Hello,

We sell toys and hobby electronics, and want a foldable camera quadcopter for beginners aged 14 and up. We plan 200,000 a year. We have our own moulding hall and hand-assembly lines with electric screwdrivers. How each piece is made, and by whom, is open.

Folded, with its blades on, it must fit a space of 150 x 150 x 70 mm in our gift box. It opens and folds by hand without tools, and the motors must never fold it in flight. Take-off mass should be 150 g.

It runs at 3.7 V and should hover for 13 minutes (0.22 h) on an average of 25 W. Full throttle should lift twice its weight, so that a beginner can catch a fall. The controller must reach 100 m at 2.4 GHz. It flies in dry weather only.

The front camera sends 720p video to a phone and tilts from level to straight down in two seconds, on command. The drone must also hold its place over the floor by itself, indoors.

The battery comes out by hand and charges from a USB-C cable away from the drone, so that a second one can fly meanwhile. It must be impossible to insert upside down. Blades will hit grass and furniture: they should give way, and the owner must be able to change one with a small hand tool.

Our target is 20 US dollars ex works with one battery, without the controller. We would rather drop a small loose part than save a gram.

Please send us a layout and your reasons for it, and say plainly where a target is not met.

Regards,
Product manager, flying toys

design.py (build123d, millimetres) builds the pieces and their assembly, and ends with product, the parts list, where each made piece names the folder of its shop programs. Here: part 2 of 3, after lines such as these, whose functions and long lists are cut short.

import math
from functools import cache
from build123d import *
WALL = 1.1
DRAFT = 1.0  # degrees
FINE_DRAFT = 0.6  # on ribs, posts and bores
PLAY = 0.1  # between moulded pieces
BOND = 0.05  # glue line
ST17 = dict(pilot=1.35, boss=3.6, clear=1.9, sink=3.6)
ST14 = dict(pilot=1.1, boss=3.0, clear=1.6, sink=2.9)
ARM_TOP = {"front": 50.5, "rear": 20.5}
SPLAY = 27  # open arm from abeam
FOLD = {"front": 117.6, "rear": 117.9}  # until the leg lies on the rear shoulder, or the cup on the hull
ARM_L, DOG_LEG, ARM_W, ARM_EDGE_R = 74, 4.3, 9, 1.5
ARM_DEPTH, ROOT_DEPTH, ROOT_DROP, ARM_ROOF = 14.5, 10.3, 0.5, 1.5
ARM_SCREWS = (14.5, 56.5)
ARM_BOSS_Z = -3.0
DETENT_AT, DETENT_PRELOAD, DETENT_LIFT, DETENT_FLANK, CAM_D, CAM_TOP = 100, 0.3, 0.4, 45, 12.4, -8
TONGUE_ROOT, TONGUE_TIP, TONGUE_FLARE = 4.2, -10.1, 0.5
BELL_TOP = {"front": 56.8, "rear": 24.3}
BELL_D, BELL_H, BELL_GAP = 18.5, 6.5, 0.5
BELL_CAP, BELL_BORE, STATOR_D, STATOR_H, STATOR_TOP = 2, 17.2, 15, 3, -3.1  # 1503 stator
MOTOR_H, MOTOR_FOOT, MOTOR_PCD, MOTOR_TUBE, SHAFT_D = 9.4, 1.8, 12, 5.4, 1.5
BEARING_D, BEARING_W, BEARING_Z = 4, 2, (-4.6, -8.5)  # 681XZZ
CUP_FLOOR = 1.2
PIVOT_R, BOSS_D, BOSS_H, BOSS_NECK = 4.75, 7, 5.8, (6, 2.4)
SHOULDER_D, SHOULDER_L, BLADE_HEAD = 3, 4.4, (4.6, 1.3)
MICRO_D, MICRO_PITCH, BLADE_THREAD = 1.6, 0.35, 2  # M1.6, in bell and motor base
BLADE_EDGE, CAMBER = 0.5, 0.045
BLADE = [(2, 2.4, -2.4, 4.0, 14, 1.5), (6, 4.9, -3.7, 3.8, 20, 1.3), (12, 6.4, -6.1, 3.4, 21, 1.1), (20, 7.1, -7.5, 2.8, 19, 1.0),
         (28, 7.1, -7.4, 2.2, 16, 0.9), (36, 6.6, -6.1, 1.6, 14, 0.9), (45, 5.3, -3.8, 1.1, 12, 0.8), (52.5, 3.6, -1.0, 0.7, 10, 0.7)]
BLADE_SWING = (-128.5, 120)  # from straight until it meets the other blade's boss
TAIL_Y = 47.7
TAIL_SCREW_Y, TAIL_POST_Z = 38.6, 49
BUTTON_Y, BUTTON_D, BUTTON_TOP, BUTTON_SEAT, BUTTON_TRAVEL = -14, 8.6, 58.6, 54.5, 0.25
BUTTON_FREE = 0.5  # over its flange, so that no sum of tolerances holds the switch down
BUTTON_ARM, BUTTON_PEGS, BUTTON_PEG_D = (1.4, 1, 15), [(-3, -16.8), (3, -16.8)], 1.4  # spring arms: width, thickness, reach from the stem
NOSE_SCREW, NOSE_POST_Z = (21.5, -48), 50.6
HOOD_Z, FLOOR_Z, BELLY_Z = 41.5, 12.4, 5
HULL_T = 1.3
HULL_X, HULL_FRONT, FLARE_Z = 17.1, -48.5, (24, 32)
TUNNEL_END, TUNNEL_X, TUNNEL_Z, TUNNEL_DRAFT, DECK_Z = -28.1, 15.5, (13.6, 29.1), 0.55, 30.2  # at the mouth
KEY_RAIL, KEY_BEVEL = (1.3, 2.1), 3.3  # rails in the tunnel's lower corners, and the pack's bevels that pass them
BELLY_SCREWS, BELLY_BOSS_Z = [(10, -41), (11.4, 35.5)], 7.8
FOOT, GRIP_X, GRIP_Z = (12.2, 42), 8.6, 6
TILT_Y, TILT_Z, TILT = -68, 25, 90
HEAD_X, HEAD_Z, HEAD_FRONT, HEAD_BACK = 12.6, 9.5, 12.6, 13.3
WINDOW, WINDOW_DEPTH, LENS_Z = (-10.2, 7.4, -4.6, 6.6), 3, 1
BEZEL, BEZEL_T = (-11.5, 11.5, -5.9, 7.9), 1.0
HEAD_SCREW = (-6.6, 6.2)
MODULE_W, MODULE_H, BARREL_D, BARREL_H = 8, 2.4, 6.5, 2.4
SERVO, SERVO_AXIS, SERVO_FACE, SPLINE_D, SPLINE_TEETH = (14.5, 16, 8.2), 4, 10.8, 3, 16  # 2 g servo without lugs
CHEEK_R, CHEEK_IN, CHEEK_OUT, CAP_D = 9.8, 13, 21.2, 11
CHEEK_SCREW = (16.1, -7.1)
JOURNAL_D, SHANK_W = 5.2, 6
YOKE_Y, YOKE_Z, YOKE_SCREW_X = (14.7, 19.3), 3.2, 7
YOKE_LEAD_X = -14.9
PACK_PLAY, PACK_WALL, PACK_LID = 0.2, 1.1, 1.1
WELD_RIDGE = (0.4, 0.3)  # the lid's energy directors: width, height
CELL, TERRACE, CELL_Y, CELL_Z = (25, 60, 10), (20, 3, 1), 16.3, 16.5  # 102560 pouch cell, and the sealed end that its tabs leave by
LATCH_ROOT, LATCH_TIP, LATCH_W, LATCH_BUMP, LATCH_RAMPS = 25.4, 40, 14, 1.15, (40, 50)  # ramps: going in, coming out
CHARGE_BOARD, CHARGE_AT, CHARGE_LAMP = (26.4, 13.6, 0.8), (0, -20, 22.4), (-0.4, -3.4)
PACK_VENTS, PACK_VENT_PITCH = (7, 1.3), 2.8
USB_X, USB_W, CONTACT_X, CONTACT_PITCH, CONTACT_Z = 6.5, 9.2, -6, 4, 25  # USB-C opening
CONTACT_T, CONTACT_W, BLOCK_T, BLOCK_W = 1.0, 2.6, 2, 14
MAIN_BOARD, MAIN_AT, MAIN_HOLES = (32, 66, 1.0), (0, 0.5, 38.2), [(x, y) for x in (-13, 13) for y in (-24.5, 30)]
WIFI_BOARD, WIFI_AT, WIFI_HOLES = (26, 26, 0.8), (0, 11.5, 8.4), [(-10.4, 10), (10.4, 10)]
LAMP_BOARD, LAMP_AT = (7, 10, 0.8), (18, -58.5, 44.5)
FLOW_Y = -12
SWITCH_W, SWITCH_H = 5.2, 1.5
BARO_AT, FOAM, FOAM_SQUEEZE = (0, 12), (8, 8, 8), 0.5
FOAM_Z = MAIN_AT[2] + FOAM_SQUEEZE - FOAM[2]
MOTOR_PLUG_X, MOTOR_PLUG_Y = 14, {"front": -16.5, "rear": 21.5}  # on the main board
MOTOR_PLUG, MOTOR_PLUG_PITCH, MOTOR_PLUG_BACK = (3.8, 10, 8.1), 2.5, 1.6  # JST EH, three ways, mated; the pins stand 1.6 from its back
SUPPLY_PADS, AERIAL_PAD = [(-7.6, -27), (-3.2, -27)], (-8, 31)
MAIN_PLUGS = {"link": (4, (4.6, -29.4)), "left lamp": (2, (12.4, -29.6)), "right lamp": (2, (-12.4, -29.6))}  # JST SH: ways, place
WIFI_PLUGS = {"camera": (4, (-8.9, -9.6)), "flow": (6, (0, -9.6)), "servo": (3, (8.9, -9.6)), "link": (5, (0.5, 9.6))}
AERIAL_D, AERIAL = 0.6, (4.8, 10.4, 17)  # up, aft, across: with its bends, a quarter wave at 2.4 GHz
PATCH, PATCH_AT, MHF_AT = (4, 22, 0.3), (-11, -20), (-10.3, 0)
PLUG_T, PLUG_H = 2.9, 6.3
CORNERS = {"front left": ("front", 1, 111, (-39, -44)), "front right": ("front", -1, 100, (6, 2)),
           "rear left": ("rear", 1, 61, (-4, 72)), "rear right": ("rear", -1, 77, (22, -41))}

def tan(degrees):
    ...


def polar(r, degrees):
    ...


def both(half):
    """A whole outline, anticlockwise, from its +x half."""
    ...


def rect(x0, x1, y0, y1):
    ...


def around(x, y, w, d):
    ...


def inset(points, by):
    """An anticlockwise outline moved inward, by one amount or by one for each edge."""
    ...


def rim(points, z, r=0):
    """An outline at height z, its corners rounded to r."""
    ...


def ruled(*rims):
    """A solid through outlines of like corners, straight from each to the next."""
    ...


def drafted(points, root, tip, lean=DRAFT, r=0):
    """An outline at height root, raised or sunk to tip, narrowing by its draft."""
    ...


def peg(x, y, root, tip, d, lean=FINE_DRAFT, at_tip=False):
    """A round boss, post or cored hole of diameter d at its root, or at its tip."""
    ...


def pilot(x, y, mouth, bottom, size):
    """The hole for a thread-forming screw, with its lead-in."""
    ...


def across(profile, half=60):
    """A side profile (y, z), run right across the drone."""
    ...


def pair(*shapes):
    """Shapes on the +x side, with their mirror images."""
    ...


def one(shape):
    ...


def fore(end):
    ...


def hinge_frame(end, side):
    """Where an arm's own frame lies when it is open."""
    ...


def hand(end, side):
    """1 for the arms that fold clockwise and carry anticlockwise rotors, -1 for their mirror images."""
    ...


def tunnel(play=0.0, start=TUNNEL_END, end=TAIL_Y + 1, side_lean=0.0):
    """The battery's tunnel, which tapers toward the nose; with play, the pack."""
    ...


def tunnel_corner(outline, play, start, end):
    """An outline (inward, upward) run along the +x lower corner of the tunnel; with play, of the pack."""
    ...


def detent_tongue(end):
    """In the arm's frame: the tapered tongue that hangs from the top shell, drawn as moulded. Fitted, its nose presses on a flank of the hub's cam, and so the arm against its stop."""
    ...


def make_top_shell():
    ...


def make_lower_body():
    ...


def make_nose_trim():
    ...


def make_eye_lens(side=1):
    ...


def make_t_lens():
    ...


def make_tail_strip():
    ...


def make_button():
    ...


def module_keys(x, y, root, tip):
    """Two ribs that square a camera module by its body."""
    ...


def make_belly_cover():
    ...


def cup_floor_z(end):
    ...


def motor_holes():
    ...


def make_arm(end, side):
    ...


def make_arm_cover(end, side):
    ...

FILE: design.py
# ---------------------------------------------------------------- blades

def camber_line(x, lead, trail, z, pitch, lift=0.0, bulge=0.0):
    """Three points of a blade's section, from the trailing edge to the leading edge."""
    rise = (lead - trail) / 2 * tan(pitch)
    return [Vector(x, trail, z - rise + lift), Vector(x, (lead + trail) / 2, z + CAMBER * (lead - trail) + bulge), Vector(x, lead, z + rise + lift)]


def make_blade(way):
    """way 1 (A) lifts when it turns anticlockwise, -1 (B) clockwise."""
    sections = []
    for *row, thick in BLADE:
        top, bottom = (camber_line(*row, s * BLADE_EDGE / 2, s * thick / 2) for s in (1, -1))
        sections.append(Wire([Edge.make_three_point_arc(*top), Edge.make_line(top[2], bottom[2]), Edge.make_three_point_arc(*bottom[::-1]), Edge.make_line(bottom[0], top[0])]))
    with BuildPart() as blade:
        with Locations((0, 0, BOSS_NECK[1])):
            Cylinder(BOSS_D / 2, BOSS_H - BOSS_NECK[1], align=(Align.CENTER, Align.CENTER, Align.MIN))
        fillet(blade.faces().sort_by(Axis.Z)[-1].edges(), 0.4)
        add([peg(0, 0, BOSS_NECK[1], PLAY, BOSS_NECK[0], DRAFT), Solid.make_loft(sections)])
        with Locations((0, 0, BOSS_H)):
            CounterBoreHole(SHOULDER_D / 2 + PLAY, BLADE_HEAD[0] / 2 + 0.2, BOSS_H - SHOULDER_L + PLAY)
        if way < 0:
            mirror(about=Plane.XZ, mode=Mode.REPLACE)
    return blade.part


def blade_screw_profile():
    r, top = BLADE_HEAD[0] / 2, SHOULDER_L + BLADE_HEAD[1]
    return [(0, -BLADE_THREAD), (MICRO_D / 2, -BLADE_THREAD), (MICRO_D / 2, 0), (SHOULDER_D / 2, 0), (SHOULDER_D / 2, SHOULDER_L), (r, SHOULDER_L), (r, top - 0.4), (r - 0.4, top), (0, top)]


def make_blade_screw():
    """M1.6, with a shoulder that bottoms on the bell."""
    with BuildPart() as screw:
        with BuildSketch(Plane.XZ):
            Polygon(*blade_screw_profile(), align=None)
        revolve(axis=Axis.Z)
        with BuildSketch(Plane.XY.offset(SHOULDER_L + BLADE_HEAD[1])):
            RegularPolygon(0.75, 6, major_radius=False)  # 1.5 hexagon key
        extrude(amount=-1, mode=Mode.SUBTRACT)
    return screw.part


# ---------------------------------------------------------------- the bought 1503 outrunner

def make_motor_base():
    with BuildPart() as base:
        with BuildSketch(Plane.XY.offset(-MOTOR_H)) as foot:
            Circle(3.6)
            with PolarLocations(MOTOR_PCD / 4, 3):
                SlotCenterToCenter(MOTOR_PCD / 2, 3.6)
            with PolarLocations(MOTOR_PCD / 2, 3):
                Circle(MICRO_D / 2, mode=Mode.SUBTRACT)
        extrude(amount=MOTOR_FOOT)
        add(peg(0, 0, -MOTOR_H, BEARING_Z[0] + BEARING_W, MOTOR_TUBE, 0))
        add([peg(0, 0, -MOTOR_H, 0, 3, 0), peg(0, 0, BEARING_Z[0], 0, BEARING_D, 0), peg(0, 0, -MOTOR_H, BEARING_Z[1] + BEARING_W, BEARING_D, 0)], mode=Mode.SUBTRACT)
    return base.part


def make_stator_core():
    with BuildPart() as core:
        with BuildSketch(Plane.XY.offset(STATOR_TOP)):
            Circle(STATOR_D / 2)
            Circle(STATOR_D / 2 - 0.6, mode=Mode.SUBTRACT)
            with PolarLocations(STATOR_D / 2, 9, 20):
                Rectangle(2, 1.2, mode=Mode.SUBTRACT)
            Circle(3.6)
            with PolarLocations(5.2, 9):
                Rectangle(3.8, 1.2)
            Circle(MOTOR_TUBE / 2, mode=Mode.SUBTRACT)
        extrude(amount=-STATOR_H)
    return core.part


def make_winding():
    """Nine coils, and the ring of their star point."""
    middle = STATOR_TOP - STATOR_H / 2
    with BuildPart() as coil:
        for r, w in ((3.9, 2.5), (6.6, 3.6)):
            with BuildSketch(Plane.YZ.offset(r)):
                with Locations((0, middle)):
                    RectangleRounded(w, STATOR_H + 1.7, 0.9)
        loft()
        with Locations((5, 0, middle)):
            Box(6, 1.2, STATOR_H, mode=Mode.SUBTRACT)
    with BuildPart() as winding:
        with PolarLocations(0, 9):
            add(coil.part)
        with BuildSketch(Plane.XY.offset(STATOR_TOP - STATOR_H - 0.3)):
            Circle(4.5)
            Circle(3.7, mode=Mode.SUBTRACT)
        extrude(amount=-0.8)
    return winding.part


def make_motor_bearing():  # both rings, balls and shields as one
    with BuildPart() as bearing:
        with BuildSketch():
            Circle(BEARING_D / 2)
            Circle(SHAFT_D / 2 + 0.02, mode=Mode.SUBTRACT)
        extrude(amount=BEARING_W)
    return bearing.part


def make_bell():
    with BuildPart() as bell:
        Cylinder(BELL_D / 2, BELL_H, align=(Align.CENTER, Align.CENTER, Align.MAX))
        chamfer(bell.faces().sort_by(Axis.Z)[-1].edges(), 0.35)
        add(peg(0, 0, -BELL_CAP, -BELL_H, BELL_BORE, 0), mode=Mode.SUBTRACT)
        add(peg(0, 0, -BELL_CAP, BEARING_Z[0] + BEARING_W + 0.05, 2.4, 0))
        with BuildSketch() as openings:
            Circle(BELL_D / 2 - 1.3)
            Circle(3.6, mode=Mode.SUBTRACT)
            Rectangle(BELL_D, 5.4, mode=Mode.SUBTRACT)
            Rectangle(2, BELL_D, mode=Mode.SUBTRACT)
            fillet(openings.vertices(), 0.9)
        extrude(amount=-BELL_CAP, mode=Mode.SUBTRACT)
        with Locations((PIVOT_R, 0), (-PIVOT_R, 0)):
            CounterBoreHole(MICRO_D / 2, MICRO_D / 2 + 0.1, MICRO_PITCH, BELL_CAP)
        Hole(SHAFT_D / 2)
    return bell.part


def make_magnets():  # twelve neodymium poles, drawn as one with the film that bonds them
    with BuildPart() as magnets:
        with BuildSketch(Plane.XY.offset(STATOR_TOP + 0.2)):
            Circle(BELL_BORE / 2)
            Circle(STATOR_D / 2 + 0.2, mode=Mode.SUBTRACT)
            with PolarLocations(BELL_BORE / 2 - 0.9, 12):
                Rectangle(1.2, 0.8, mode=Mode.SUBTRACT)
        extrude(amount=-STATOR_H - 0.4)
    return magnets.part


def make_motor_shaft():  # as one with the thrust washer and clip under the lower bearing
    with BuildPart() as shaft:
        add([peg(0, 0, 0, -MOTOR_H - 0.3, SHAFT_D, 0), peg(0, 0, BEARING_Z[1] - 0.05, BEARING_Z[1] - 0.3, 2.5, 0), peg(0, 0, BEARING_Z[1] - 0.3, BEARING_Z[1] - 0.6, 3.2, 0)])
    return shaft.part


# ---------------------------------------------------------------- camera
# The case halves and bezel are drawn with the lens looking along +z and the top toward +y.

HEAD_FRAME = Location((0, TILT_Y, TILT_Z), (90, 0, 0))

def head_half(way, wall=0.0):
    """The front (1) or rear (-1) half of the camera's case."""
    ring = lambda z, less, top, bottom: rim(rect(less + wall - HEAD_X, HEAD_X - less - wall, wall - bottom, top - wall), z, 1.8 - wall)
    start = ring(-way * bool(wall), 0, HEAD_Z, HEAD_Z)
    if way > 0:
        return ruled(start, ring(HEAD_FRONT - 3 - wall / 3, 0.35, HEAD_Z - 0.4, HEAD_Z - 0.4), ring(HEAD_FRONT - wall, 0.7, HEAD_Z - 1.1, HEAD_Z - 2.6))
    return ruled(start, ring(wall / 3 - 6, 0.1, HEAD_Z - 0.2, HEAD_Z - 0.2), ring(wall - HEAD_BACK, 0.25, 5.6, 5.6))


def journal_bore():
    return Solid.make_cylinder(JOURNAL_D / 2 + PLAY, 2 * HEAD_X + 2, Plane((-HEAD_X - 1, 0, 0), z_dir=(1, 0, 0)))


def lens_recess(grow=0.0):
    return drafted(inset(rect(*WINDOW), -grow - 0.1), HEAD_FRONT + 1, HEAD_FRONT - WINDOW_DEPTH - grow, 6, 1 + grow)


def head_screws():
    return [(HEAD_SCREW[0], side * HEAD_SCREW[1]) for side in (1, -1)]


def beside_window(grow=0.0):
    """Cores out the wide side of the face."""
    return drafted(inset(rect(WINDOW[1] + 1.2, HEAD_X - 1.8, WINDOW[2] - 0.5, WINDOW[3]), -grow), HEAD_FRONT - WINDOW_DEPTH - 1.5, HEAD_FRONT - 1.1 + grow, 2)


def screw_bay(x, y, grow=0.0, top=-1.2):
    """The recess for a screw's head, open to the top or bottom of the case."""
    return drafted(around(x, y * 1.5, ST14["sink"] + 0.3 + 2 * grow, abs(y) + ST14["sink"] + 0.3 + 2 * grow), -HEAD_BACK - 1, top, FINE_DRAFT, 1.2 + grow)


MODULE_SEAT = HEAD_FRONT - WINDOW_DEPTH - BARREL_H + 0.4


def make_camera_front():
    floor = HEAD_FRONT - WINDOW_DEPTH
    with BuildPart() as room:
        add(head_half(1, 1.0))
        add(drafted(rect(-HEAD_X, HEAD_X, -HEAD_Z, HEAD_Z), HEAD_FRONT, floor - 1, 0), mode=Mode.SUBTRACT)
        add(beside_window())
    with BuildPart() as front:
        add(head_half(1))
        add([room.part, lens_recess(), journal_bore()], mode=Mode.SUBTRACT)
        # seat of the camera module, screw bosses, and ribs that hold the servo back
        add(peg(0, LENS_Z, floor - 0.5, MODULE_SEAT + BOND, BARREL_D + 2.4, at_tip=True))
        add(module_keys(0, LENS_Z, floor - 0.5, MODULE_SEAT - 1.8))
        add([peg(x, y, floor - 0.5, 0, ST14["boss"], at_tip=True) for x, y in head_screws()])
        add([drafted(around(6.6, 0, 1.3, 7), floor - 0.5, SERVO_AXIS + PLAY, FINE_DRAFT), *[drafted(around(x, y * 1.3, 1.8, 1.8), floor - 0.5, 0, FINE_DRAFT) for x, y in head_screws()]])
        add([drafted(around(7, side * (HEAD_Z - 1.75), 5, 1.4), floor - 0.5, -1.2, FINE_DRAFT) for side in (1, -1)])
        add([peg(0, LENS_Z, MODULE_SEAT - 1, floor + 1, BARREL_D + 0.2, 0), *[pilot(x, y, 0, 4.6, ST14) for x, y in head_screws()]], mode=Mode.SUBTRACT)
    return front.part


def make_camera_rear():
    back = 1 - HEAD_BACK
    with BuildPart() as rear:
        add(head_half(-1))
        add([head_half(-1, 1.0), journal_bore()], mode=Mode.SUBTRACT)
        add([screw_bay(x, y, 1.1, 0) & head_half(-1, 0.4) for x, y in head_screws()])
        # ribs round the servo, and the pad that it is cemented on
        add(drafted(around(SERVO_FACE - SERVO[0] / 2, 0, SERVO[0] - 3, SERVO[2] - 3), back - 0.3, SERVO_AXIS - SERVO[1] - BOND))
        add([drafted(around(x, side * (SERVO[2] / 2 + 3.05), 1.3, 6), back, -2, FINE_DRAFT) & head_half(-1, 0.4) for x in (0, 8) for side in (1, -1)])
        add(drafted(around(SERVO_FACE - SERVO[0] - 0.65, 0, 1.2, 3), back - 0.3, -7, FINE_DRAFT))
        add([screw_bay(x, y) for x, y in head_screws()], mode=Mode.SUBTRACT)
        add([peg(x, y, 1, -2, ST14["clear"], 0) for x, y in head_screws()], mode=Mode.SUBTRACT)
    return rear.part


def make_bezel():
    with BuildPart() as bezel:
        with BuildSketch():
            with Locations(((BEZEL[0] + BEZEL[1]) / 2, (BEZEL[2] + BEZEL[3]) / 2)):
                RectangleRounded(BEZEL[1] - BEZEL[0], BEZEL[3] - BEZEL[2], 1.4)
        extrude(amount=BEZEL_T, taper=2)
        add(drafted(rect(*WINDOW), BEZEL_T + 0.1, -0.1, 2, 1), mode=Mode.SUBTRACT)
    return bezel.part


def make_camera_module():
    """720p sensor in its holder, looking along +z from its seat."""
    with BuildPart() as module:
        Box(MODULE_W, MODULE_W, MODULE_H, align=(Align.CENTER, Align.CENTER, Align.MAX))
        add(peg(0, 0, 0, BARREL_H, BARREL_D, 0))
        add(peg(0, 0, BARREL_H, BARREL_H - 0.6, BARREL_D - 1.4, 60), mode=Mode.SUBTRACT)
        with Locations((0, 0, BARREL_H - 2.2)):
            Sphere(2)
    return module.part


def make_servo_case():
    with BuildPart() as case:
        with Locations((SERVO_FACE, 0, SERVO_AXIS)):
            Box(SERVO[0], SERVO[2], SERVO[1], align=(Align.MAX, Align.CENTER, Align.MAX))
        fillet(case.edges().filter_by(Axis.X), 0.6)
        with BuildSketch(Plane.YZ.offset(SERVO_FACE)):
            Circle(SPLINE_D / 2 + 0.03)
        extrude(amount=-2, mode=Mode.SUBTRACT)
    return case.part


def serration(less=0.0):
    """The outline of the servo's spline."""
    return [polar(SPLINE_D / 2 - less - 0.22 * (k % 2), 180 * k / SPLINE_TEETH) for k in range(2 * SPLINE_TEETH)]


def make_servo_output():
    with BuildPart() as spline:
        with BuildSketch(Plane.YZ.offset(SERVO_FACE - 1.95)):
            Circle(SPLINE_D / 2)
        extrude(amount=2.1)
        with BuildSketch(Plane.YZ.offset(SERVO_FACE)):
            Polygon(*serration(), align=None)
        extrude(amount=3)
    return spline.part


def yoke(way, wall=0.0):
    """The upper (1) or lower (-1) half of the camera's bracket: two cheeks, their arms and the bar behind the head."""
    r, out = CHEEK_R - wall, CHEEK_OUT - wall
    profile = Wire.make_polygon([(CHEEK_IN - 1, 0, 0), (out, 0, 0), (out, CAP_D / 2 + 1.4 - 0.4 * wall, 0), (CHEEK_OUT - 2.6 - wall / 2, r, 0), (CHEEK_IN - 1, r, 0)])
    start = -way * bool(wall)
    cheek = Solid.revolve(Face(profile), 360, Axis.X) & drafted(rect(CHEEK_IN + wall, out, -12, 12), start, way * 12)
    bar = both([(CHEEK_IN, YOKE_Y[0]), (CHEEK_IN, 2), (HULL_X + 0.2, 2), (HULL_X + 0.2, YOKE_Y[1])])
    return one(drafted(inset(bar, wall), start, way * (YOKE_Z - wall)).fuse(*pair(one(cheek))))


def yoke_openings(way):
    cap = Solid.make_cylinder(CAP_D / 2 + PLAY, 3, Plane((CHEEK_OUT - 2, 0, 0), z_dir=(1, 0, 0)))
    key = drafted(around(CHEEK_IN + 0.6, 0, 2.4, SHANK_W + 0.08), -way * 0.5, way * (SHANK_W / 2 + 0.01), FINE_DRAFT)
    return [*pair(cap, key), drafted(around(YOKE_LEAD_X - 0.2, YOKE_Y[1] - 0.5, 2, 2.4), -way * 0.5, way * 1.6, 2)]


def make_bracket(way):
    y = sum(YOKE_Y) / 2
    with BuildPart() as room:
        add(yoke(way, WALL))
        add(pair(peg(*CHEEK_SCREW, way * 10, -way * 2, ST14["sink"] + 2.1, at_tip=True), drafted(around(YOKE_SCREW_X, y, 4, 6), way * 4, -way * 2, FINE_DRAFT)), mode=Mode.SUBTRACT)
    with BuildPart() as bracket:
        add(yoke(way))
        add([room.part, *yoke_openings(way)], mode=Mode.SUBTRACT)
        add(pair(peg(YOKE_SCREW_X, y, -4, 4, ST17["clear"], 0)), mode=Mode.SUBTRACT)
        if way > 0:
            add(pair(peg(*CHEEK_SCREW, 10, 2.2, ST14["sink"], at_tip=True), peg(*CHEEK_SCREW, 3, -1, ST14["clear"], 0)), mode=Mode.SUBTRACT)
        else:
            add(pair(pilot(*CHEEK_SCREW, 0, -4.4, ST14)), mode=Mode.SUBTRACT)
    return bracket.part


def make_trunnion(driven):
    """The cheek's round cap, drawn along z. Behind it: a flange, a square shank and the journal that the head turns on."""
    flange, tip = CHEEK_OUT - WALL - 0.25, SERVO_FACE + 0.3
    with BuildPart() as cap:
        with BuildSketch(Plane.XZ):
            with BuildLine():
                ThreePointArc((0, CHEEK_OUT + 1), (2, CHEEK_OUT + 0.93), (CAP_D / 2 - 0.9, CHEEK_OUT + 0.7))
                Polyline((CAP_D / 2 - 0.9, CHEEK_OUT + 0.7), (CAP_D / 2 - 0.05, CHEEK_OUT + 0.2), (CAP_D / 2, flange), (CAP_D / 2 + 0.7, flange),
                         (CAP_D / 2 + 0.7, flange - 0.9), (0, flange - 0.9), (0, CHEEK_OUT + 1))
            make_face()
        revolve(axis=Axis.Z)
        add([drafted(around(0, 0, SHANK_W + 0.1, SHANK_W + 0.1), flange - 0.5, CHEEK_IN - 0.15, FINE_DRAFT, 0.6), peg(0, 0, CHEEK_IN, tip, JOURNAL_D, 0),
             drafted(around(0, 0, 1.1, CAP_D), flange - 0.5, CHEEK_IN + WALL + 0.25, FINE_DRAFT)])
        chamfer(cap.faces().sort_by(Axis.Z)[0].edges(), 0.3)
        if driven:
            add([drafted(serration(0.02), tip - 1, tip + 2.9, 0), peg(0, 0, tip + 2.9, CHEEK_OUT - 0.5, SPLINE_D - 0.6)], mode=Mode.SUBTRACT)  # pressed on the servo's spline
        else:
            add(peg(0, 0, tip - 1, CHEEK_OUT - 0.5, SPLINE_D), mode=Mode.SUBTRACT)
            add(drafted(rect(0, 5, -1.25, 1.25), tip - 1, flange - 0.9, FINE_DRAFT), mode=Mode.SUBTRACT)  # way for the leads
    return cap.part


# ---------------------------------------------------------------- battery; only its end face shows

PACK_FRONT = TUNNEL_END + BOND
LATCH_Z = TUNNEL_Z[0] + PACK_PLAY + (TAIL_Y - LATCH_TIP) * tan(TUNNEL_DRAFT)


def pack(wall=0.0):
    """The pack's case, drafted toward its floor."""
    return one(tunnel(PACK_PLAY + wall, PACK_FRONT - 1, TAIL_Y + 1, FINE_DRAFT) & drafted(inset(rect(-30, 30, PACK_FRONT, TAIL_Y + 0.2 * (not wall)), wall), TUNNEL_Z[1], 10, FINE_DRAFT))


def pack_bevels(wall=0.0):
    """Along the pack's lower edges, up to its end wall: they pass the tunnel's rails."""
    size = KEY_BEVEL + 1.3 * wall + 1
    bevel = tunnel_corner([(-1, -1), (size, -1), (-1, size)], PACK_PLAY, PACK_FRONT - 1, TAIL_Y)
    return pair(bevel if wall else bevel & drafted(rect(0, 20, -40, TAIL_Y - 1.2), FLOOR_Z, 20))


def pack_room(wall=PACK_WALL):
    return one(pack(wall).cut(*pack_bevels(wall)))


def latch_bump():
    """Side profile (y, z), from the ramp that leads in to the one that holds."""
    rise, (going_in, coming_out) = LATCH_BUMP + 0.2, map(tan, LATCH_RAMPS)
    heel = LATCH_TIP - 0.1 - rise / coming_out
    return [(heel - 0.6 - rise / going_in, LATCH_Z + 0.2), (heel - 0.6, LATCH_Z - LATCH_BUMP), (heel, LATCH_Z - LATCH_BUMP), (LATCH_TIP - 0.1, LATCH_Z + 0.2)]


def pack_vents(z):
    """Three slots in line with the charger, which let air through floor and lid."""
    with BuildSketch(Plane.XY.offset(z), mode=Mode.PRIVATE) as vents:
        with Locations((USB_X, CHARGE_AT[1] + 0.5)), GridLocations(PACK_VENT_PITCH, 1, 3, 1):
            SlotOverall(*PACK_VENTS, rotation=90)
    return vents.sketch


def weld_z(y):
    return TUNNEL_Z[1] - PACK_PLAY - PACK_LID - (TAIL_Y - y) * tan(TUNNEL_DRAFT)


def lid_seat(lower=0.0, back=TAIL_Y - PACK_WALL):
    """All above the plane on which the lid is welded."""
    z = lambda y: weld_z(y) - lower
    return across([(-60, z(-60)), (back, z(back)), (back + 0.1, 35), (-60, 35)])


def pack_ports():
    top = CHARGE_AT[2] + CHARGE_BOARD[2]
    return [drafted(around(x, PACK_FRONT + 0.5, w + 0.1, 2.4), TUNNEL_Z[1], top - 0.1, FINE_DRAFT) for x, w in ((USB_X, USB_W), (CONTACT_X, CONTACT_PITCH + 4.2))]


def board_props():
    return [(side * (CHARGE_BOARD[0] / 2 - 0.6), CHARGE_AT[1] + y) for side in (1, -1) for y in (-3.5, 4)]


def make_battery_tray():
    with BuildPart() as tray:
        add(pack())
        add(drafted(rect(-GRIP_X, GRIP_X, TAIL_Y - 1.6, TAIL_Y + 0.04), TUNNEL_Z[0] + 0.8, GRIP_Z, FINE_DRAFT))
        add([pack_room(), lid_seat(0.02), *pack_ports()], mode=Mode.SUBTRACT)
        # latch: a tongue in the floor with a ramped bump
        add(across(latch_bump(), LATCH_W / 2 - 0.5))
        with BuildSketch(Plane.XY.offset(LATCH_Z - 1)):
            Polygon(*both([(LATCH_W / 2, LATCH_TIP), (LATCH_W / 2, LATCH_ROOT), (LATCH_W / 2 + 1.1, LATCH_ROOT), (LATCH_W / 2 + 1.1, LATCH_TIP + 1.1)]), align=None)
        extrude(amount=3, mode=Mode.SUBTRACT)
        # ribs under the cell and the board, and a stub at either side between them
        floor = TUNNEL_Z[0] + 1.4
        add(pair(drafted(around(9.2, CELL_Y, 1.1, CELL[1] - 4), floor - 0.3, CELL_Z - BOND, FINE_DRAFT) - tunnel(PACK_PLAY + 0.4).moved(Pos(0, 0, -14.2))))
        add([drafted(around(x + math.copysign(0.3, x), y, 2.6, 1.3), floor, CHARGE_AT[2], FINE_DRAFT) for x, y in board_props()])
        add(pair(drafted(around(12.3, CHARGE_AT[1] + CHARGE_BOARD[1] / 2 + 0.7, 3.6, 1.3), floor, CHARGE_AT[2] + 2.5, FINE_DRAFT)))
        add(pack_bevels(), mode=Mode.SUBTRACT)
        extrude(pack_vents(TUNNEL_Z[0]), amount=3, mode=Mode.SUBTRACT)
    return tray.part


def energy_directors():
    """Two ridges under the lid, on the middle of the tray's side walls. The ultrasonic weld melts them flat."""
    wide, high = WELD_RIDGE
    def section(y):
        x, z = TUNNEL_X - PACK_PLAY - PACK_WALL / 2 - (TAIL_Y - y) * tan(TUNNEL_DRAFT), weld_z(y)
        return Wire.make_polygon([(x, y, z - high), (x + wide, y, z + high), (x - wide, y, z + high)])
    return pair(Solid.make_loft([section(PACK_FRONT + PACK_WALL / 2), section(TAIL_Y - 1.5 * PACK_WALL)], ruled=True))


def make_battery_lid():  # drawn as moulded, in its welded place
    top = CHARGE_AT[2] + CHARGE_BOARD[2] + BOND
    with BuildPart() as lid:
        add(pack())
        add(lid_seat(0, TAIL_Y - PACK_WALL - PLAY), mode=Mode.INTERSECT)
        add(energy_directors())
        add([drafted(around(x - math.copysign(0.2, x), y, 1.4, 1.4), TUNNEL_Z[1] - 1.5, top, FINE_DRAFT) for x, y in board_props()])
        add(pair(*[drafted(around(TUNNEL_X - PACK_PLAY - PACK_WALL - 0.7 - (TAIL_Y - y + 3) * tan(TUNNEL_DRAFT), y, 1.2, 6), TUNNEL_Z[1] - 1.1, CELL_Z + CELL[2] + 0.05, 2) for y in (5, 38)]))
        extrude(pack_vents(TUNNEL_Z[1]), amount=-3, mode=Mode.SUBTRACT)
        add(peg(CHARGE_LAMP[0], CHARGE_AT[1] + CHARGE_LAMP[1], TUNNEL_Z[1], top, 2.6, 2), mode=Mode.SUBTRACT)  # shows the charge lamp
    return lid.part


def make_cell():
    with BuildPart() as cell:
        with Locations((0, CELL[1] / 2)):
            Box(CELL[0], CELL[1] - TERRACE[1], CELL[2], align=(Align.CENTER, Align.MAX, Align.MIN))
        fillet(cell.edges().filter_by(Axis.Y), 1.5)
        with Locations((0, -CELL[1] / 2)):
            Box(*TERRACE, align=(Align.CENTER, Align.MIN, Align.MIN))
    return cell.part


def make_receptacle():
    """Two-way socket for 1 mm blades, its funnelled mouths toward -y."""
    with BuildPart() as socket:
        Box(CONTACT_PITCH + 4, 7, 3.6, align=(Align.CENTER, Align.MIN, Align.MIN))
        with Locations((0, 0, CONTACT_Z - CHARGE_AT[2] - CHARGE_BOARD[2])), GridLocations(CONTACT_PITCH, 1, 2, 1):
            Box(CONTACT_T + 0.02, 11.6, CONTACT_W + 0.5, mode=Mode.SUBTRACT)
        chamfer([e for wire in socket.faces().sort_by(Axis.Y)[0].inner_wires() for e in wire.edges().filter_by(Axis.Z)], 0.7)
    return socket.part


def contact_places():
    """The blades, in the block's frame."""
    return [Pos((side * CONTACT_PITCH - CONTACT_T) / 2, 0, 0.3 - HULL_T) * Rot(0, 90, 0) for side in (1, -1)]


def make_contact_block():
    """Moulded round the two blades. Drawn lying on its face, the battery toward -z."""
    bottom, top = FLOOR_Z + HULL_T + BOND - CONTACT_Z, MAIN_AT[2] - PLAY - CONTACT_Z
    with BuildPart() as block:
        add(drafted(both([(BLOCK_W / 2, bottom), (BLOCK_W / 2, 5), (2.5, 8), (2.5, top)]), 0, BLOCK_T, DRAFT, 0.6))
        add(drafted(rect(-CONTACT_PITCH / 2 - 2.1, CONTACT_PITCH / 2 + 2.1, -2.8, 2.8), 0, 0.3 - HULL_T, DRAFT, 0.6))
        add([place * make_contact() for place in contact_places()], mode=Mode.SUBTRACT)
    return block.part


def contact_outline():
    """From the solder tail, over the waist that keys it in the block, to the tapered tip."""
    w = CONTACT_W / 2
    half = [(-6, w), (-2.4, w), (-2, w - 0.4), (-1, w - 0.4), (-0.6, w), (5, w), (6, w - 0.5)]
    return [(x, -y) for x, y in half] + half[::-1]


def make_contact():
    with BuildPart() as contact:
        with BuildSketch():
            Polygon(*contact_outline(), align=None)
        extrude(amount=CONTACT_T)
    return contact.part


# ---------------------------------------------------------------- boards and small bought parts

def make_board(size, holes=(), d=0):
    with BuildPart() as board:
        with BuildSketch():
            RectangleRounded(*size[:2], 1)
            if holes:
                with Locations(*holes):
                    Circle(d / 2, mode=Mode.SUBTRACT)
        extrude(amount=size[2])
    return board.part


def make_main_board():
    return make_board(MAIN_BOARD, MAIN_HOLES, ST17["clear"])


def make_wifi_board():
    return make_board(WIFI_BOARD, WIFI_HOLES, ST14["clear"])


def make_charge_board():
    return make_board(CHARGE_BOARD)


def make_lamp_board():
    return make_board(LAMP_BOARD)


def make_foam():
    """Open-cell foam, taped to the deck. Its dry face presses on the barometer under the main board."""
    with BuildPart() as foam:
        Box(*FOAM, align=(Align.CENTER, Align.CENTER, Align.MIN))
    return foam.part


def make_film_aerial():
    with BuildPart() as film:
        Box(*PATCH, align=(Align.CENTER, Align.CENTER, Align.MIN))
    return film.part


def make_switch():
    with BuildPart() as switch:
        Box(SWITCH_W, SWITCH_W, SWITCH_H - 0.5, align=(Align.CENTER, Align.CENTER, Align.MIN))
        add(peg(0, 0, SWITCH_H, 0.3, 2.1, 0), mode=Mode.SUBTRACT)
    return switch.part


def make_switch_plunger():
    with BuildPart() as plunger:
        add(peg(0, 0, 0.3 + BUTTON_TRAVEL, SWITCH_H, 2, 0))
    return plunger.part


def make_plug(ways):  # the soldered header and the keyed housing that plugs into it as one
    """JST SH; the leads leave along +z."""
    with BuildPart() as plug:
        Box(ways + 2, PLUG_T, 4.2, align=(Align.CENTER, Align.CENTER, Align.MIN))
        Box(ways + 1, PLUG_T - 0.8, PLUG_H, align=(Align.CENTER, Align.CENTER, Align.MIN))
    return plug.part


def make_motor_plug():  # the soldered header and the keyed housing that plugs into it as one
    """JST EH, its pins along y; the leads leave along +z."""
    thick, long, high = MOTOR_PLUG
    with BuildPart() as plug:
        with Locations((MOTOR_PLUG_BACK, 0)):
            Box(thick, long, 6, align=(Align.MAX, Align.CENTER, Align.MIN))
        Box(thick - 1, long - 0.5, high, align=(Align.CENTER, Align.CENTER, Align.MIN))
    return plug.part


def make_aerial():
    """It leaves the main board at its rear edge and runs across the empty tail, 10 from the ground plane."""
    rise, aft, over = AERIAL
    with BuildPart() as aerial:
        with BuildLine() as way:
            FilletPolyline((0, 0, 0), (0, 0, rise), (0, aft, rise), (over, aft, rise), radius=1.5)
        with BuildSketch():
            Circle(AERIAL_D / 2)
        sweep(path=way.line)
    return aerial.part


def make_screw(d, length, head=None, point=0.8):
    """Pan head with a cross recess, bearing on z = 0; head: a wider washer rim."""
    r, high = 0.95 * d, 0.82 * d
    rim_points = [(head / 2, 0), (head / 2, 0.35), (r, 0.35)] if head else [(r, 0)]
    with BuildPart() as screw:
        with BuildSketch(Plane.XZ):
            Polygon((0, -length), (0.1 * d if point else d / 2 - 0.2, -length), (d / 2, (point * d or 0.2) - length), (d / 2, 0), *rim_points, (r, 0.5 * high), (0.68 * r, high), (0, high), align=None)
        revolve(axis=Axis.Z)
        with BuildSketch(Plane.XY.offset(high)):
            Rectangle(d, d / 4)
            Rectangle(d / 4, d)
        extrude(amount=-0.55 * high, mode=Mode.SUBTRACT)
    return screw.part


# ---------------------------------------------------------------- places

def spot(frame, x=0, y=0, z=0):
    return [round(v, 3) for v in (frame * Pos(x, y, z)).position]


def in_arm(corner, x=0, y=0, z=0):
    end, side = CORNERS[corner][:2]
    return hinge_frame(end, side) * Pos(x, hand(end, side) * y, z)


def motor_frame(corner):
    end = CORNERS[corner][0]
    return in_arm(corner, ARM_L, DOG_LEG, BELL_TOP[end] - ARM_TOP[end])


def rotor_frame(corner):
    return Location(motor_frame(corner).position, (0, 0, CORNERS[corner][2]))


def blade_frame(corner, k):
    return rotor_frame(corner) * Rot(0, 0, 180 * k) * Pos(PIVOT_R, 0, 0) * Rot(0, 0, CORNERS[corner][3][k])


def stowed(corner):
    """Rotor and blade angles that lay blade 1 back over its arm, and blade 2 slanting back beside it."""
    end, side, rotor, swings = CORNERS[corner]
    way = hand(end, side)
    turn = 90 + side * (fore(end) * SPLAY - 90) + way * 210 - rotor
    return {f"{corner} rotor": (turn + 180) % 360 - 180, f"{corner} blade 1": -35 * way - swings[0], f"{corner} blade 2": 108 * way - swings[1]}


def motor_lead(corner, k):
    """One of a motor's three leads: down through the cup, along the beam, up out of the hub and over to its plug.
    The first point on the body lies midway in the notch's swing, so the lead is as long folded as open."""
    end, side = CORNERS[corner][:2]
    z, in_hub, in_notch, pin = -5.2 - 0.95 * k, -3.4 - 0.85 * k, 0.95 * (1 - k), MAIN_AT[1] + MOTOR_PLUG_Y[end] + MOTOR_PLUG_PITCH * (k - 1)
    floor, across_hole = cup_floor_z(end), DOG_LEG + 0.95 * (1 - k)
    low = floor - CUP_FLOOR - 2.4 - 0.95 * k
    on_arm = [(ARM_L - 4.9, across_hole, floor + 2.2), (ARM_L - 5.1, across_hole, floor - 1), (ARM_L - 8.6, DOG_LEG - 0.8, low), (ARM_SCREWS[1] + 2, DOG_LEG - 2.4, low),
              (ARM_SCREWS[1] - 4, DOG_LEG - 2.4, low), (34, DOG_LEG - 2, z), (ARM_SCREWS[0] + 2, DOG_LEG - 2.4, z), (ARM_SCREWS[0] - 2, 1.3, z + 0.2), (9, 0.1, (z + in_hub) / 2),
              (5.2, -1.3, in_hub), (2.7, -2.3, in_hub), (1.5, -3.2, in_hub), (0.9 * in_notch, -3.6, in_hub + 0.9), (in_notch, -3.8, -ROOT_DROP)]
    top, level = MAIN_AT[2] + MAIN_BOARD[2] + MOTOR_PLUG[2], ARM_TOP[end]
    if end == "front":
        on_body = [(19.6 - 0.8 * (k - 1), -26.4 + 0.5 * (k - 1), level + 2.8), (17.4 - 0.6 * (k - 1), pin - 4.4, level + 2.2), (MOTOR_PLUG_X + 0.5, pin - 0.8, top + 2.6)]
    else:
        on_body = [(19.2, 25.2 + 0.9 * (k - 1), level + 5.5), (17.5, 23 + 1.2 * (k - 1), 31.5), (16.7, pin - 2.6, MAIN_AT[2]), (16.4, pin - 4.2, top), (15.2, pin - 2.1, top + 2.6)]
    on_body.append((MOTOR_PLUG_X, pin, top))
    return {"d": 0.8, "finish": ("red rubber", "blue rubber", "black rubber")[k],
            "through": [*[[f"{corner} arm", spot(in_arm(corner, *p))] for p in on_arm], *[["frame", [side * x, y, z]] for x, y, z in on_body]]}


def lead(d, colour, *points):
    return {"d": d, "finish": f"{colour} rubber", "through": [[p[0], list(p[1:])] if isinstance(p[0], str) else ["frame", list(p)] for p in points]}


def through_cheek(z):
    """From the head, through the idle trunnion and the bracket's arm, into the body."""
    return [("camera", -9, TILT_Y, TILT_Z + z), (-13, TILT_Y + 0.1, TILT_Z + z), (-16.6, TILT_Y + 2.8, TILT_Z + z), (-15.3, TILT_Y + 8.5, TILT_Z + z),
            (YOKE_LEAD_X - 0.2, TILT_Y + YOKE_Y[0], TILT_Z + z), (YOKE_LEAD_X - 0.1, HULL_FRONT, TILT_Z + z), (YOKE_LEAD_X + 0.8, HULL_FRONT + 3, TILT_Z + z)]


if __name__ == "__main__":
    main, wifi, charge = Pos(*MAIN_AT), Pos(*WIFI_AT), Pos(*CHARGE_AT)
    main_top, wifi_top, charge_top = main * Pos(0, 0, MAIN_BOARD[2]), wifi * Pos(0, 0, WIFI_BOARD[2]), charge * Pos(0, 0, CHARGE_BOARD[2])
    tilt_axis, upside_down, sides = Pos(0, TILT_Y, TILT_Z), Rot(180, 0, 0), (1, -1)
    block = Location((CONTACT_X, TUNNEL_END - HULL_T - PLAY, CONTACT_Z), (90, 0, 0))
    flow_seat = BELLY_Z + WALL + BARREL_H
    by_hand = lambda way: [c for c, (end, side, *_) in CORNERS.items() if hand(end, side) == way]
    lying = lambda x, y: wifi_top * Pos(x, y, PLUG_T / 2) * Rot(0, 0, 180 * (y > 0)) * Pos(0, 1.7) * Rot(90, 0, 0)

    blade_a, blade_b, blade_screw = make_blade(1), make_blade(-1), make_blade_screw()
    base, core, winding, bearing = make_motor_base(), make_stator_core(), make_winding(), make_motor_bearing()
    bell, magnets, shaft = make_bell(), make_magnets(), make_motor_shaft()
    module, contact, lamp_board = make_camera_module(), make_contact(), make_lamp_board()
    plug_2, plug_4, motor_plug = make_plug(2), make_plug(4), make_motor_plug()
    screw_17x5, screw_17x10, screw_14x5, screw_14x4 = make_screw(1.7, 5), make_screw(1.7, 10), make_screw(1.4, 5), make_screw(1.4, 4)
    hinge_screw, motor_screw = make_screw(1.7, 7, head=4.6), make_screw(MICRO_D, 3, head=4, point=0)

    assembly = Compound(children=[
        Location() * make_lower_body(),  # Lower body-1
        Location() * make_top_shell(),  # Top shell-1
        Location() * make_belly_cover(),  # Belly cover-1
        Location() * make_nose_trim(),  # Nose trim-1
        Location() * make_eye_lens(1),  # Left eye lens-1
        Location() * make_eye_lens(-1),  # Right eye lens-1
        Location() * make_t_lens(),  # T lens-1
        Location() * make_tail_strip(),  # Tail strip-1
        Location((0, BUTTON_Y, BUTTON_TOP)) * make_button(),  # Power button-1
        in_arm("front left") * make_arm("front", 1),  # Front left arm-1
        in_arm("front right") * make_arm("front", -1),  # Front right arm-1
        in_arm("rear left") * make_arm("rear", 1),  # Rear left arm-1
        in_arm("rear right") * make_arm("rear", -1),  # Rear right arm-1
        in_arm("front left") * make_arm_cover("front", 1),  # Front left cover-1
        in_arm("front right") * make_arm_cover("front", -1),  # Front right cover-1
        in_arm("rear left") * make_arm_cover("rear", 1),  # Rear left cover-1
        in_arm("rear right") * make_arm_cover("rear", -1),  # Rear right cover-1
        *[in_arm(c, x, DOG_LEG, ARM_BOSS_Z + 1.2) * screw_14x5 for c in CORNERS for x in ARM_SCREWS],  # Arm screw
        *[in_arm(c, z=-ROOT_DEPTH - PLAY - 1.3) * upside_down * hinge_screw for c in CORNERS],  # Hinge screw
        *[motor_frame(c) * base for c in CORNERS],  # Motor base
        *[motor_frame(c) * core for c in CORNERS],  # Stator core
        *[motor_frame(c) * winding for c in CORNERS],  # Stator winding
        *[motor_frame(c) * Pos(0, 0, z) * bearing for c in CORNERS for z in BEARING_Z],  # Motor bearing
        *[rotor_frame(c) * bell for c in CORNERS],  # Motor bell
        *[rotor_frame(c) * magnets for c in CORNERS],  # Rotor magnets
        *[rotor_frame(c) * shaft for c in CORNERS],  # Motor shaft
        *[in_arm(c, x, y, cup_floor_z(CORNERS[c][0]) - CUP_FLOOR) * upside_down * motor_screw for c in CORNERS for x, y in motor_holes()],  # Motor screw
        *[blade_frame(c, k) * blade_a for c in by_hand(1) for k in (0, 1)],  # Blade A
        *[blade_frame(c, k) * blade_b for c in by_hand(-1) for k in (0, 1)],  # Blade B
        *[blade_frame(c, k) * blade_screw for c in CORNERS for k in (0, 1)],  # Blade screw
        HEAD_FRAME * make_camera_front(),  # Camera front-1
        HEAD_FRAME * make_camera_rear(),  # Camera rear-1
        HEAD_FRAME * Pos(0, 0, HEAD_FRONT + BOND) * make_bezel(),  # Camera bezel-1
        HEAD_FRAME * Pos(0, LENS_Z, MODULE_SEAT) * module,  # Front camera-1
        HEAD_FRAME * make_servo_case(),  # Servo case-1
        HEAD_FRAME * make_servo_output(),  # Servo output-1
        *[HEAD_FRAME * Pos(x, y, -1.2) * upside_down * screw_14x5 for x, y in head_screws()],  # Camera screw
        tilt_axis * make_bracket(1),  # Upper bracket-1
        tilt_axis * make_bracket(-1),  # Lower bracket-1
        tilt_axis * Rot(90, 0, 0) * Rot(0, 90, 0) * make_trunnion(True),  # Drive trunnion-1
        tilt_axis * Rot(-90, 0, 0) * Rot(0, -90, 0) * make_trunnion(False),  # Idle trunnion-1
        *[tilt_axis * Pos(s * CHEEK_SCREW[0], CHEEK_SCREW[1], 2.2) * screw_14x5 for s in sides],  # Cheek screw
        *[tilt_axis * Pos(s * YOKE_SCREW_X, sum(YOKE_Y) / 2, -YOKE_Z) * upside_down * screw_17x10 for s in sides],  # Bracket screw
        *[Pos(s * NOSE_SCREW[0], NOSE_SCREW[1], NOSE_POST_Z - WALL) * upside_down * screw_17x5 for s in sides],  # Nose screw
        Location((0, TAIL_SCREW_Y, TAIL_POST_Z + 1.2)) * make_screw(1.2, 4),  # Tail screw-1
        *[Pos(s * x, y, BELLY_BOSS_Z - WALL) * upside_down * screw_17x5 for x, y in BELLY_SCREWS for s in sides],  # Belly screw
        main * make_main_board(),  # Main board-1
        *[main_top * Pos(*p) * screw_17x5 for p in MAIN_HOLES],  # Board screw
        main_top * Pos(0, BUTTON_Y - MAIN_AT[1]) * make_switch(),  # Power switch-1
        main_top * Pos(0, BUTTON_Y - MAIN_AT[1]) * make_switch_plunger(),  # Switch plunger-1
        Location((BARO_AT[0], MAIN_AT[1] + BARO_AT[1], FOAM_Z)) * make_foam(),  # Barometer foam-1
        main_top * Pos(*AERIAL_PAD) * make_aerial(),  # Radio aerial-1
        *[main_top * Pos(s * MOTOR_PLUG_X, MOTOR_PLUG_Y[end]) * Rot(0, 0, 90 - 90 * s) * motor_plug for end, s, *_ in CORNERS.values()],  # Motor plug
        *[main_top * Pos(*MAIN_PLUGS[f"{side} lamp"][1]) * plug_2 for side in ("left", "right")],  # Lamp plug
        main_top * Pos(*MAIN_PLUGS["link"][1]) * plug_4,  # Link plug-1
        wifi * make_wifi_board(),  # Wi-Fi board-1

        *[wifi_top * Pos(*p) * screw_14x4 for p in WIFI_HOLES],  # Wi-Fi screw
        lying(*WIFI_PLUGS["camera"][1]) * plug_4,  # Camera plug-1
        lying(*WIFI_PLUGS["flow"][1]) * make_plug(6),  # Flow plug-1
        lying(*WIFI_PLUGS["servo"][1]) * make_plug(3),  # Servo plug-1
        lying(*WIFI_PLUGS["link"][1]) * make_plug(5),  # Wi-Fi plug-1
        Location((*PATCH_AT, BELLY_Z + WALL + BOND)) * make_film_aerial(),  # Wi-Fi aerial-1
        Location((0, FLOW_Y, flow_seat)) * upside_down * module,  # Flow camera-1
        *[Pos(s * LAMP_AT[0], *LAMP_AT[1:]) * lamp_board for s in sides],  # Lamp board
        block * make_contact_block(),  # Contact block-1
        *[block * place * contact for place in contact_places()],  # Contact blade
        Location() * make_battery_tray(),  # Battery tray-1
        Location() * make_battery_lid(),  # Battery lid-1
        Location((0, CELL_Y, CELL_Z)) * make_cell(),  # Cell-1
        charge * make_charge_board(),  # Charge board-1
        Location((CONTACT_X, PACK_FRONT + 0.3, spot(charge_top)[2])) * make_receptacle(),  # Battery socket-1
    ])

    def moulded(folder, material="ABS", finish="#2b2c2f plastic"):
        return {"folder": folder, "material": material, "finish": finish}

    def tapping(d, length, name="", finish="steel"):
        if not name:
            return {"bought": f"TAPPING {d}x{length}", "finish": finish}
        return {"bought": name, "material": "steel", "finish": finish, "grams": 0.18, "threads": [{"male": True, "d": d, "pitch": -0.64, "from": [0, 0, 0], "to": [0, 0, -length]}]}

    def motor(material, finish, grams, holes=(), **more):
        threads = [{"male": False, "d": d, "pitch": pitch, "from": [x, y, z0], "to": [x, y, z1]} for d, pitch, x, y, z0, z1 in holes]
        return {"bought": "brushless outrunner motor 1503 4000 KV 3.7 V 4 A", "material": material, "finish": finish, "grams": grams, **({"threads": threads} if holes else {})}

    def unit(name, grams, finish="black plastic"):
        return {"bought": name, "material": "PA6", "finish": finish, "grams": grams}

    def copies(name, corner, count=1):
        first = list(CORNERS).index(corner) * count
        return [f"{name}-{first + k + 1}" for k in range(count)]

    def blade(corner, k):
        way = hand(*CORNERS[corner][:2])
        return f"Blade {'A' if way > 0 else 'B'}-{2 * by_hand(way).index(corner) + k + 1}"

    def put(names, way=None, travel=25):
        return {"put": names, **({"from": list(way), "travel": travel} if way else {})}

    def detent(corner):
        """The tongue bends outward about its root as the hub turns under it."""
        way = hand(*CORNERS[corner][:2])
        frame = in_arm(corner) * Rot(0, 0, way * DETENT_AT)
        box = detent_tongue("rear").split(Plane.XY.offset(TONGUE_ROOT), Keep.BOTTOM)
        box = (box if way > 0 else box.mirror(Plane.XZ)).moved(in_arm(corner)).bounding_box()
        return {"name": f"{corner} detent", "of": "Top shell-1", "box": [list(box.min - (0.05, 0.05, 0.2)), list(box.max + (0.05, 0.05, -0.05))], "at": spot(frame, CAM_D / 2, 0, TONGUE_ROOT),
                "axis": [a - b for a, b in zip(spot(frame, y=-1), spot(frame))], "range": [0, 3.4]}

    up, down, ahead, behind = (0, 0, 1), (0, 0, -1), (0, -1, 0), (0, 1, 0)
    arm, cover = (lambda c: f"{c.capitalize()} arm-1"), (lambda c: f"{c.capitalize()} cover-1")
    stator = lambda c: [*copies("Motor base", c), *copies("Stator core", c), *copies("Stator winding", c), *copies("Motor bearing", c, 2)]
    rotor = lambda c: [*copies("Motor bell", c), *copies("Rotor magnets", c), *copies("Motor shaft", c)]
    numbered = lambda name, count: [f"{name}-{k + 1}" for k in range(count)]
    main_parts = [*numbered("Motor plug", 4), *numbered("Lamp plug", 2), "Link plug-1", "Radio aerial-1"]
    wifi_parts = ["Camera plug-1", "Flow plug-1", "Servo plug-1", "Wi-Fi plug-1"]
    rear_of = lambda c: c.replace("front", "rear")
    servo_name, switch_name = "micro servo 2 g 3.7 V, coreless motor, 200:1 gears, potentiometer", "tact switch 5.2 x 5.2 x 1.5, 1.6 N, 0.25 travel"
    flung_out = {f"{c} blade {k + 1}": -CORNERS[c][3][k] for c in CORNERS for k in (0, 1)}
    spun = lambda turns: {f"{c} rotor": 360 * turns * hand(*CORNERS[c][:2]) for c in CORNERS}
    all_stowed = {name: value + spun(6).get(name, 0) for c in CORNERS for name, value in stowed(c).items()}
    folded = lambda end: {f"{end} {side} fold": FOLD[end] for side in ("left", "right")}
    top = spot(main_top)[2]
    pad = lambda x, y, rise=0: (x + MAIN_AT[0], y + MAIN_AT[1], top + rise)
    wifi_plug = lambda name, out=0, way=0: spot(lying(*WIFI_PLUGS[name][1]), way, z=PLUG_H + out)
    tail_y, cell_end = TUNNEL_END - HULL_T - 5, CELL_Y - CELL[1] / 2
    button_tilt = round(math.degrees(BUTTON_TRAVEL / BUTTON_ARM[2]), 2)

    product = {
        "name": "Folding camera quadcopter",
        "yearly": 200000,
        "balances": True,
        "pieces": {
            "Lower body": moulded("lower_body"), "Top shell": moulded("top_shell", finish="#3c3d41 paint"), "Belly cover": moulded("belly_cover"), "Nose trim": moulded("nose_trim"),
            "Left eye lens": moulded("left_eye_lens", "PC", "#141416 plastic"), "Right eye lens": moulded("right_eye_lens", "PC", "#141416 plastic"),
            "T lens": moulded("t_lens", "PC", "#222326 plastic"), "Tail strip": moulded("tail_strip", "PC", "#55565a plastic"), "Power button": moulded("power_button"),
            **{f"{c.capitalize()} {part}": moulded(f"{c} {part}".replace(" ", "_")) for c in CORNERS for part in ("arm", "cover")},
            "Blade A": moulded("blade_a", "PA6"), "Blade B": moulded("blade_b", "PA6"),
            "Blade screw": {"folder": "blade_screw", "material": "cold-heading steel C10C", "finish": "blackened steel", "threads": [{"male": True, "d": MICRO_D, "pitch": MICRO_PITCH, "from": [0, 0, -MICRO_PITCH], "to": [0, 0, -BLADE_THREAD]}]},
            "Camera front": moulded("camera_front"), "Camera rear": moulded("camera_rear"), "Camera bezel": moulded("camera_bezel", finish="#c4c6c9 paint"),
            "Upper bracket": moulded("upper_bracket"), "Lower bracket": moulded("lower_bracket"), "Drive trunnion": moulded("drive_trunnion"), "Idle trunnion": moulded("idle_trunnion"),
            "Battery tray": moulded("battery_tray"), "Battery lid": moulded("battery_lid"), "Contact block": moulded("contact_block", "PA6-GF30 V0", "black plastic"),
            "Contact blade": {"folder": "contact_blade", "material": "brass C260", "finish": "tin"},
            "Barometer foam": {"folder": "barometer_foam", "material": "foam", "finish": "black foam"},
            **{name: {"folder": name.lower().replace("-", "").replace(" ", "_"), "material": "FR4", "finish": "green plastic"} for name in ("Main board", "Wi-Fi board", "Charge board", "Lamp board")},
            "Motor base": motor("aluminium", "aluminium", 0.6, [(MICRO_D, MICRO_PITCH, *polar(MOTOR_PCD / 2, a), -MOTOR_H, MOTOR_FOOT - MOTOR_H) for a in (0, 120, 240)]),
            "Motor bell": motor("aluminium", "chrome", 2.2, [(MICRO_D, MICRO_PITCH, s * PIVOT_R, 0, -MICRO_PITCH, -BELL_CAP) for s in sides]),
            "Stator core": motor("steel", "dark green paint", 1.7), "Stator winding": motor("copper", "copper", 1.4), "Motor bearing": motor("steel", "steel", 0.13),
            "Motor shaft": motor("steel", "steel", 0.15), "Rotor magnets": motor("steel", "nickel", 1.0),
            "Servo case": unit(servo_name, 1.9), "Servo output": unit(servo_name, 0.1, "white plastic"),
            "Front camera": unit("camera module 720p MJPEG, USB 2.0 high speed, 3.3 V 0.4 W", 0.6, "#10201e plastic"), "Flow camera": unit("optical-flow camera module, 160 x 120 at 100 frames/s and 720p stills, SPI, 3.3 V 0.2 W", 0.6),
            "Power switch": unit(switch_name, 0.08, "steel"), "Switch plunger": unit(switch_name, 0.01, "brass"),
            **{name: unit(f"JST SH {ways}-way header with plug", 0.15, "white plastic") for name, ways in (("Lamp plug", 2), ("Servo plug", 3), ("Link plug", 4), ("Camera plug", 4), ("Flow plug", 6), ("Wi-Fi plug", 5))},
            "Radio aerial": {"bought": "2.4 GHz quarter-wave wire aerial", "material": "copper", "finish": "tin", "grams": 0.08}, "Wi-Fi aerial": unit("2.4 GHz film aerial with MHF lead", 0.2),
            "Motor plug": unit("JST EH 3-way header with plug, 3 A", 0.35, "white plastic"),
            "Battery socket": unit("2-way blade battery socket with funnelled mouths, 4 mm pitch, 20 A", 0.5),
            "Cell": {"bought": "lithium polymer pouch cell 102560, 3.7 V 1500 mAh 25C, with 10k NTC thermistor", "material": "aluminium", "finish": "aluminium", "grams": 28},
            "Hinge screw": tapping(1.7, 7, "washer-head tapping screw PWA 1.7x7"),
            "Motor screw": {"bought": "washer-head machine screw PWM M1.6x3 with dry nylon locking patch", "material": "steel", "finish": "steel", "grams": 0.11,
                            "threads": [{"male": True, "d": MICRO_D, "pitch": MICRO_PITCH, "from": [0, 0, 0], "to": [0, 0, -3]}]},
            "Arm screw": tapping(1.4, 5), "Camera screw": tapping(1.4, 5), "Cheek screw": tapping(1.4, 5), "Wi-Fi screw": tapping(1.4, 4), "Tail screw": tapping(1.2, 4),
            "Bracket screw": tapping(1.7, 10), "Nose screw": tapping(1.7, 5), "Belly screw": tapping(1.7, 5), "Board screw": tapping(1.7, 5),
        },
        "bodies": {
            "frame": ["Lower body-1"],
            **{f"{c} arm": [arm(c), cover(c), *copies("Arm screw", c, 2), *copies("Motor screw", c, 3), *stator(c)] for c in CORNERS},
            **{f"{c} rotor": [*rotor(c), *copies("Blade screw", c, 2)] for c in CORNERS},
            **{f"{c} blade {k + 1}": [blade(c, k)] for c in CORNERS for k in (0, 1)},
            "camera": ["Camera front-1", "Camera rear-1", "Camera bezel-1", "Front camera-1", "Servo case-1", *numbered("Camera screw", 2)],
            "battery": ["Battery tray-1", "Battery lid-1", "Cell-1", "Charge board-1", "Battery socket-1"],
            "plunger": ["Switch plunger-1"],
        },
        "joins": [
            *[[f"{name}-1", "Top shell-1", "glue"] for name in ("Left eye lens", "Right eye lens", "T lens", "Tail strip", "Power button")],
            ["Camera bezel-1", "Camera front-1", "glue"], ["Front camera-1", "Camera front-1", "glue"], ["Flow camera-1", "Belly cover-1", "glue"],
            ["Servo output-1", "Drive trunnion-1", "press"], *[["Contact block-1", name, "overmould"] for name in numbered("Contact blade", 2)],
            # cement takes the last play out of the tilt drive, and keeps the aerial from ringing
            ["Drive trunnion-1", "Lower bracket-1", "glue"], ["Servo case-1", "Camera rear-1", "glue"], ["Radio aerial-1", "Lower body-1", "glue"],
            *[[name, *copies("Motor bell", c), "glue"] for c in CORNERS for name in copies("Blade screw", c, 2)],
            *[[name, "Lower body-1", "glue"] for name in numbered("Lamp board", 2)],
            ["Barometer foam-1", "Lower body-1", "glue"], ["Wi-Fi aerial-1", "Belly cover-1", "glue"], ["Cell-1", "Battery tray-1", "glue"],
            *[[name, "Main board-1", "solder"] for name in ("Power switch-1", *main_parts)],
            *[[name, "Wi-Fi board-1", "solder"] for name in wifi_parts],
            ["Battery socket-1", "Charge board-1", "solder"], ["Battery lid-1", "Battery tray-1", "weld"],  # the weld is ultrasonic
        ],
        "joints": [
            *[{"name": f"{c} fold", "type": "hinge", "on": "frame", "moves": f"{c} arm", "at": spot(in_arm(c, z=-ROOT_DEPTH / 2)), "axis": [0, 0, -hand(*CORNERS[c][:2])], "range": [0, FOLD[CORNERS[c][0]]], "lifted": True,
               "holds_by": [f"{c} detent", arm(c)], "after": {**stowed(c), **stowed(rear_of(c)), **({f"{rear_of(c)} fold": FOLD["rear"]} if c != rear_of(c) else {})}} for c in CORNERS],
            *[{"name": f"{c} rotor", "type": "hinge", "on": f"{c} arm", "moves": f"{c} rotor", "at": spot(motor_frame(c), z=-MOTOR_H / 2), "axis": up} for c in CORNERS],
            *[{"name": f"{c} blade {k + 1}", "type": "hinge", "on": f"{c} rotor", "moves": f"{c} blade {k + 1}", "at": spot(blade_frame(c, k), z=SHOULDER_L / 2), "axis": up, "holds_by": "load",
               "range": [a - CORNERS[c][3][k] for a in sorted(hand(*CORNERS[c][:2]) * a for a in BLADE_SWING)], "after": {f"{c} blade {2 - k}": -CORNERS[c][3][1 - k]}}
              for c in CORNERS for k in (0, 1)],
            {"name": "camera tilt", "type": "hinge", "on": "frame", "moves": "camera", "at": [0, TILT_Y, TILT_Z], "axis": [1, 0, 0], "range": [0, TILT]},
            {"name": "battery", "type": "slide", "on": "frame", "moves": "battery", "at": [0, TAIL_Y, sum(TUNNEL_Z) / 2], "axis": behind, "range": [0, 80], "comes_out": True, "holds_by": ["battery latch", "Lower body-1"]},
            {"name": "switch", "type": "slide", "on": "frame", "moves": "plunger", "at": [0, BUTTON_Y, top + 1], "axis": down, "range": [0, BUTTON_TRAVEL], "holds_by": ["Switch plunger-1", "Power switch-1"]},
        ],
        "stops": [*[{"joint": f"{c} fold", "at": 0, "between": [arm(c), "Lower body-1"]} for c in CORNERS],
                  *[{"joint": f"{c} fold", "at": FOLD[end], "between": [cover(c), "Top shell-1"] if end == "front" else [arm(c), "Lower body-1"]} for c, (end, *_) in CORNERS.items()],
                  {"joint": "switch", "at": BUTTON_TRAVEL, "between": ["Switch plunger-1", "Power switch-1"]},
                  {"joint": "battery", "at": 0, "between": ["Battery tray-1", "Lower body-1"]}],
        "limbs": [*map(detent, CORNERS),
                  {"name": "battery latch", "of": "Battery tray-1", "box": [[-LATCH_W / 2 - 0.3, LATCH_ROOT + 0.2, LATCH_Z - LATCH_BUMP - 0.3], [LATCH_W / 2 + 0.3, LATCH_TIP + 0.3, LATCH_Z + 1.6]],
                   "at": [0, LATCH_ROOT + 0.2, LATCH_Z + 0.6], "axis": [1, 0, 0], "range": [0, 4.6]},
                  {"name": "button", "of": "Power button-1", "box": [[-BUTTON_D, 0.05 - BUTTON_ARM[2], -20], [BUTTON_D, BUTTON_D, 1]],
                   "at": [0, BUTTON_Y - BUTTON_ARM[2], BUTTON_SEAT - BUTTON_FREE - BUTTON_ARM[1] / 2], "axis": [-1, 0, 0], "range": [0, button_tilt]}],
        # Each detent tongue is drawn as moulded, in its cam's flank, so that it holds the open arm against the stop with about 1 N. At friction 0.3 to 0.4 it lets go at 65 to 85 mN m, with 21 MPa in it,
        #   and beyond the notch it still drags 14 mN m, against a rotor's peak of 8. The pack's latch clicks in with 6 N and lets go at 8
        "followers": [*[{"joint": f"{c} detent", "between": [f"{c} detent", arm(c)], "toward": -1} for c in CORNERS],
                      {"joint": "battery latch", "between": ["battery latch", "Lower body-1"], "toward": -1},
                      {"joint": "switch", "between": ["Switch plunger-1", "button"], "toward": -1}],
        # Motors: 4000 rpm/V gives 2.4 mN m an ampere: 5 mN m at 2.3 A, 8 at 3.6 A. Hover takes 8,000 rpm and 3.8 mN m; 11,300 rpm at 3.7 V lifts twice the weight
        "drives": [*[{"joint": f"{c} rotor", "by": [*copies("Stator core", c), *copies("Motor bell", c)], "rated": 0.005, "peak": 0.008, "speed": 67800} for c in CORNERS],
                   {"joint": "camera tilt", "by": ["Servo output-1", "Servo case-1"], "rated": 0.008, "peak": 0.018, "speed": 60}],
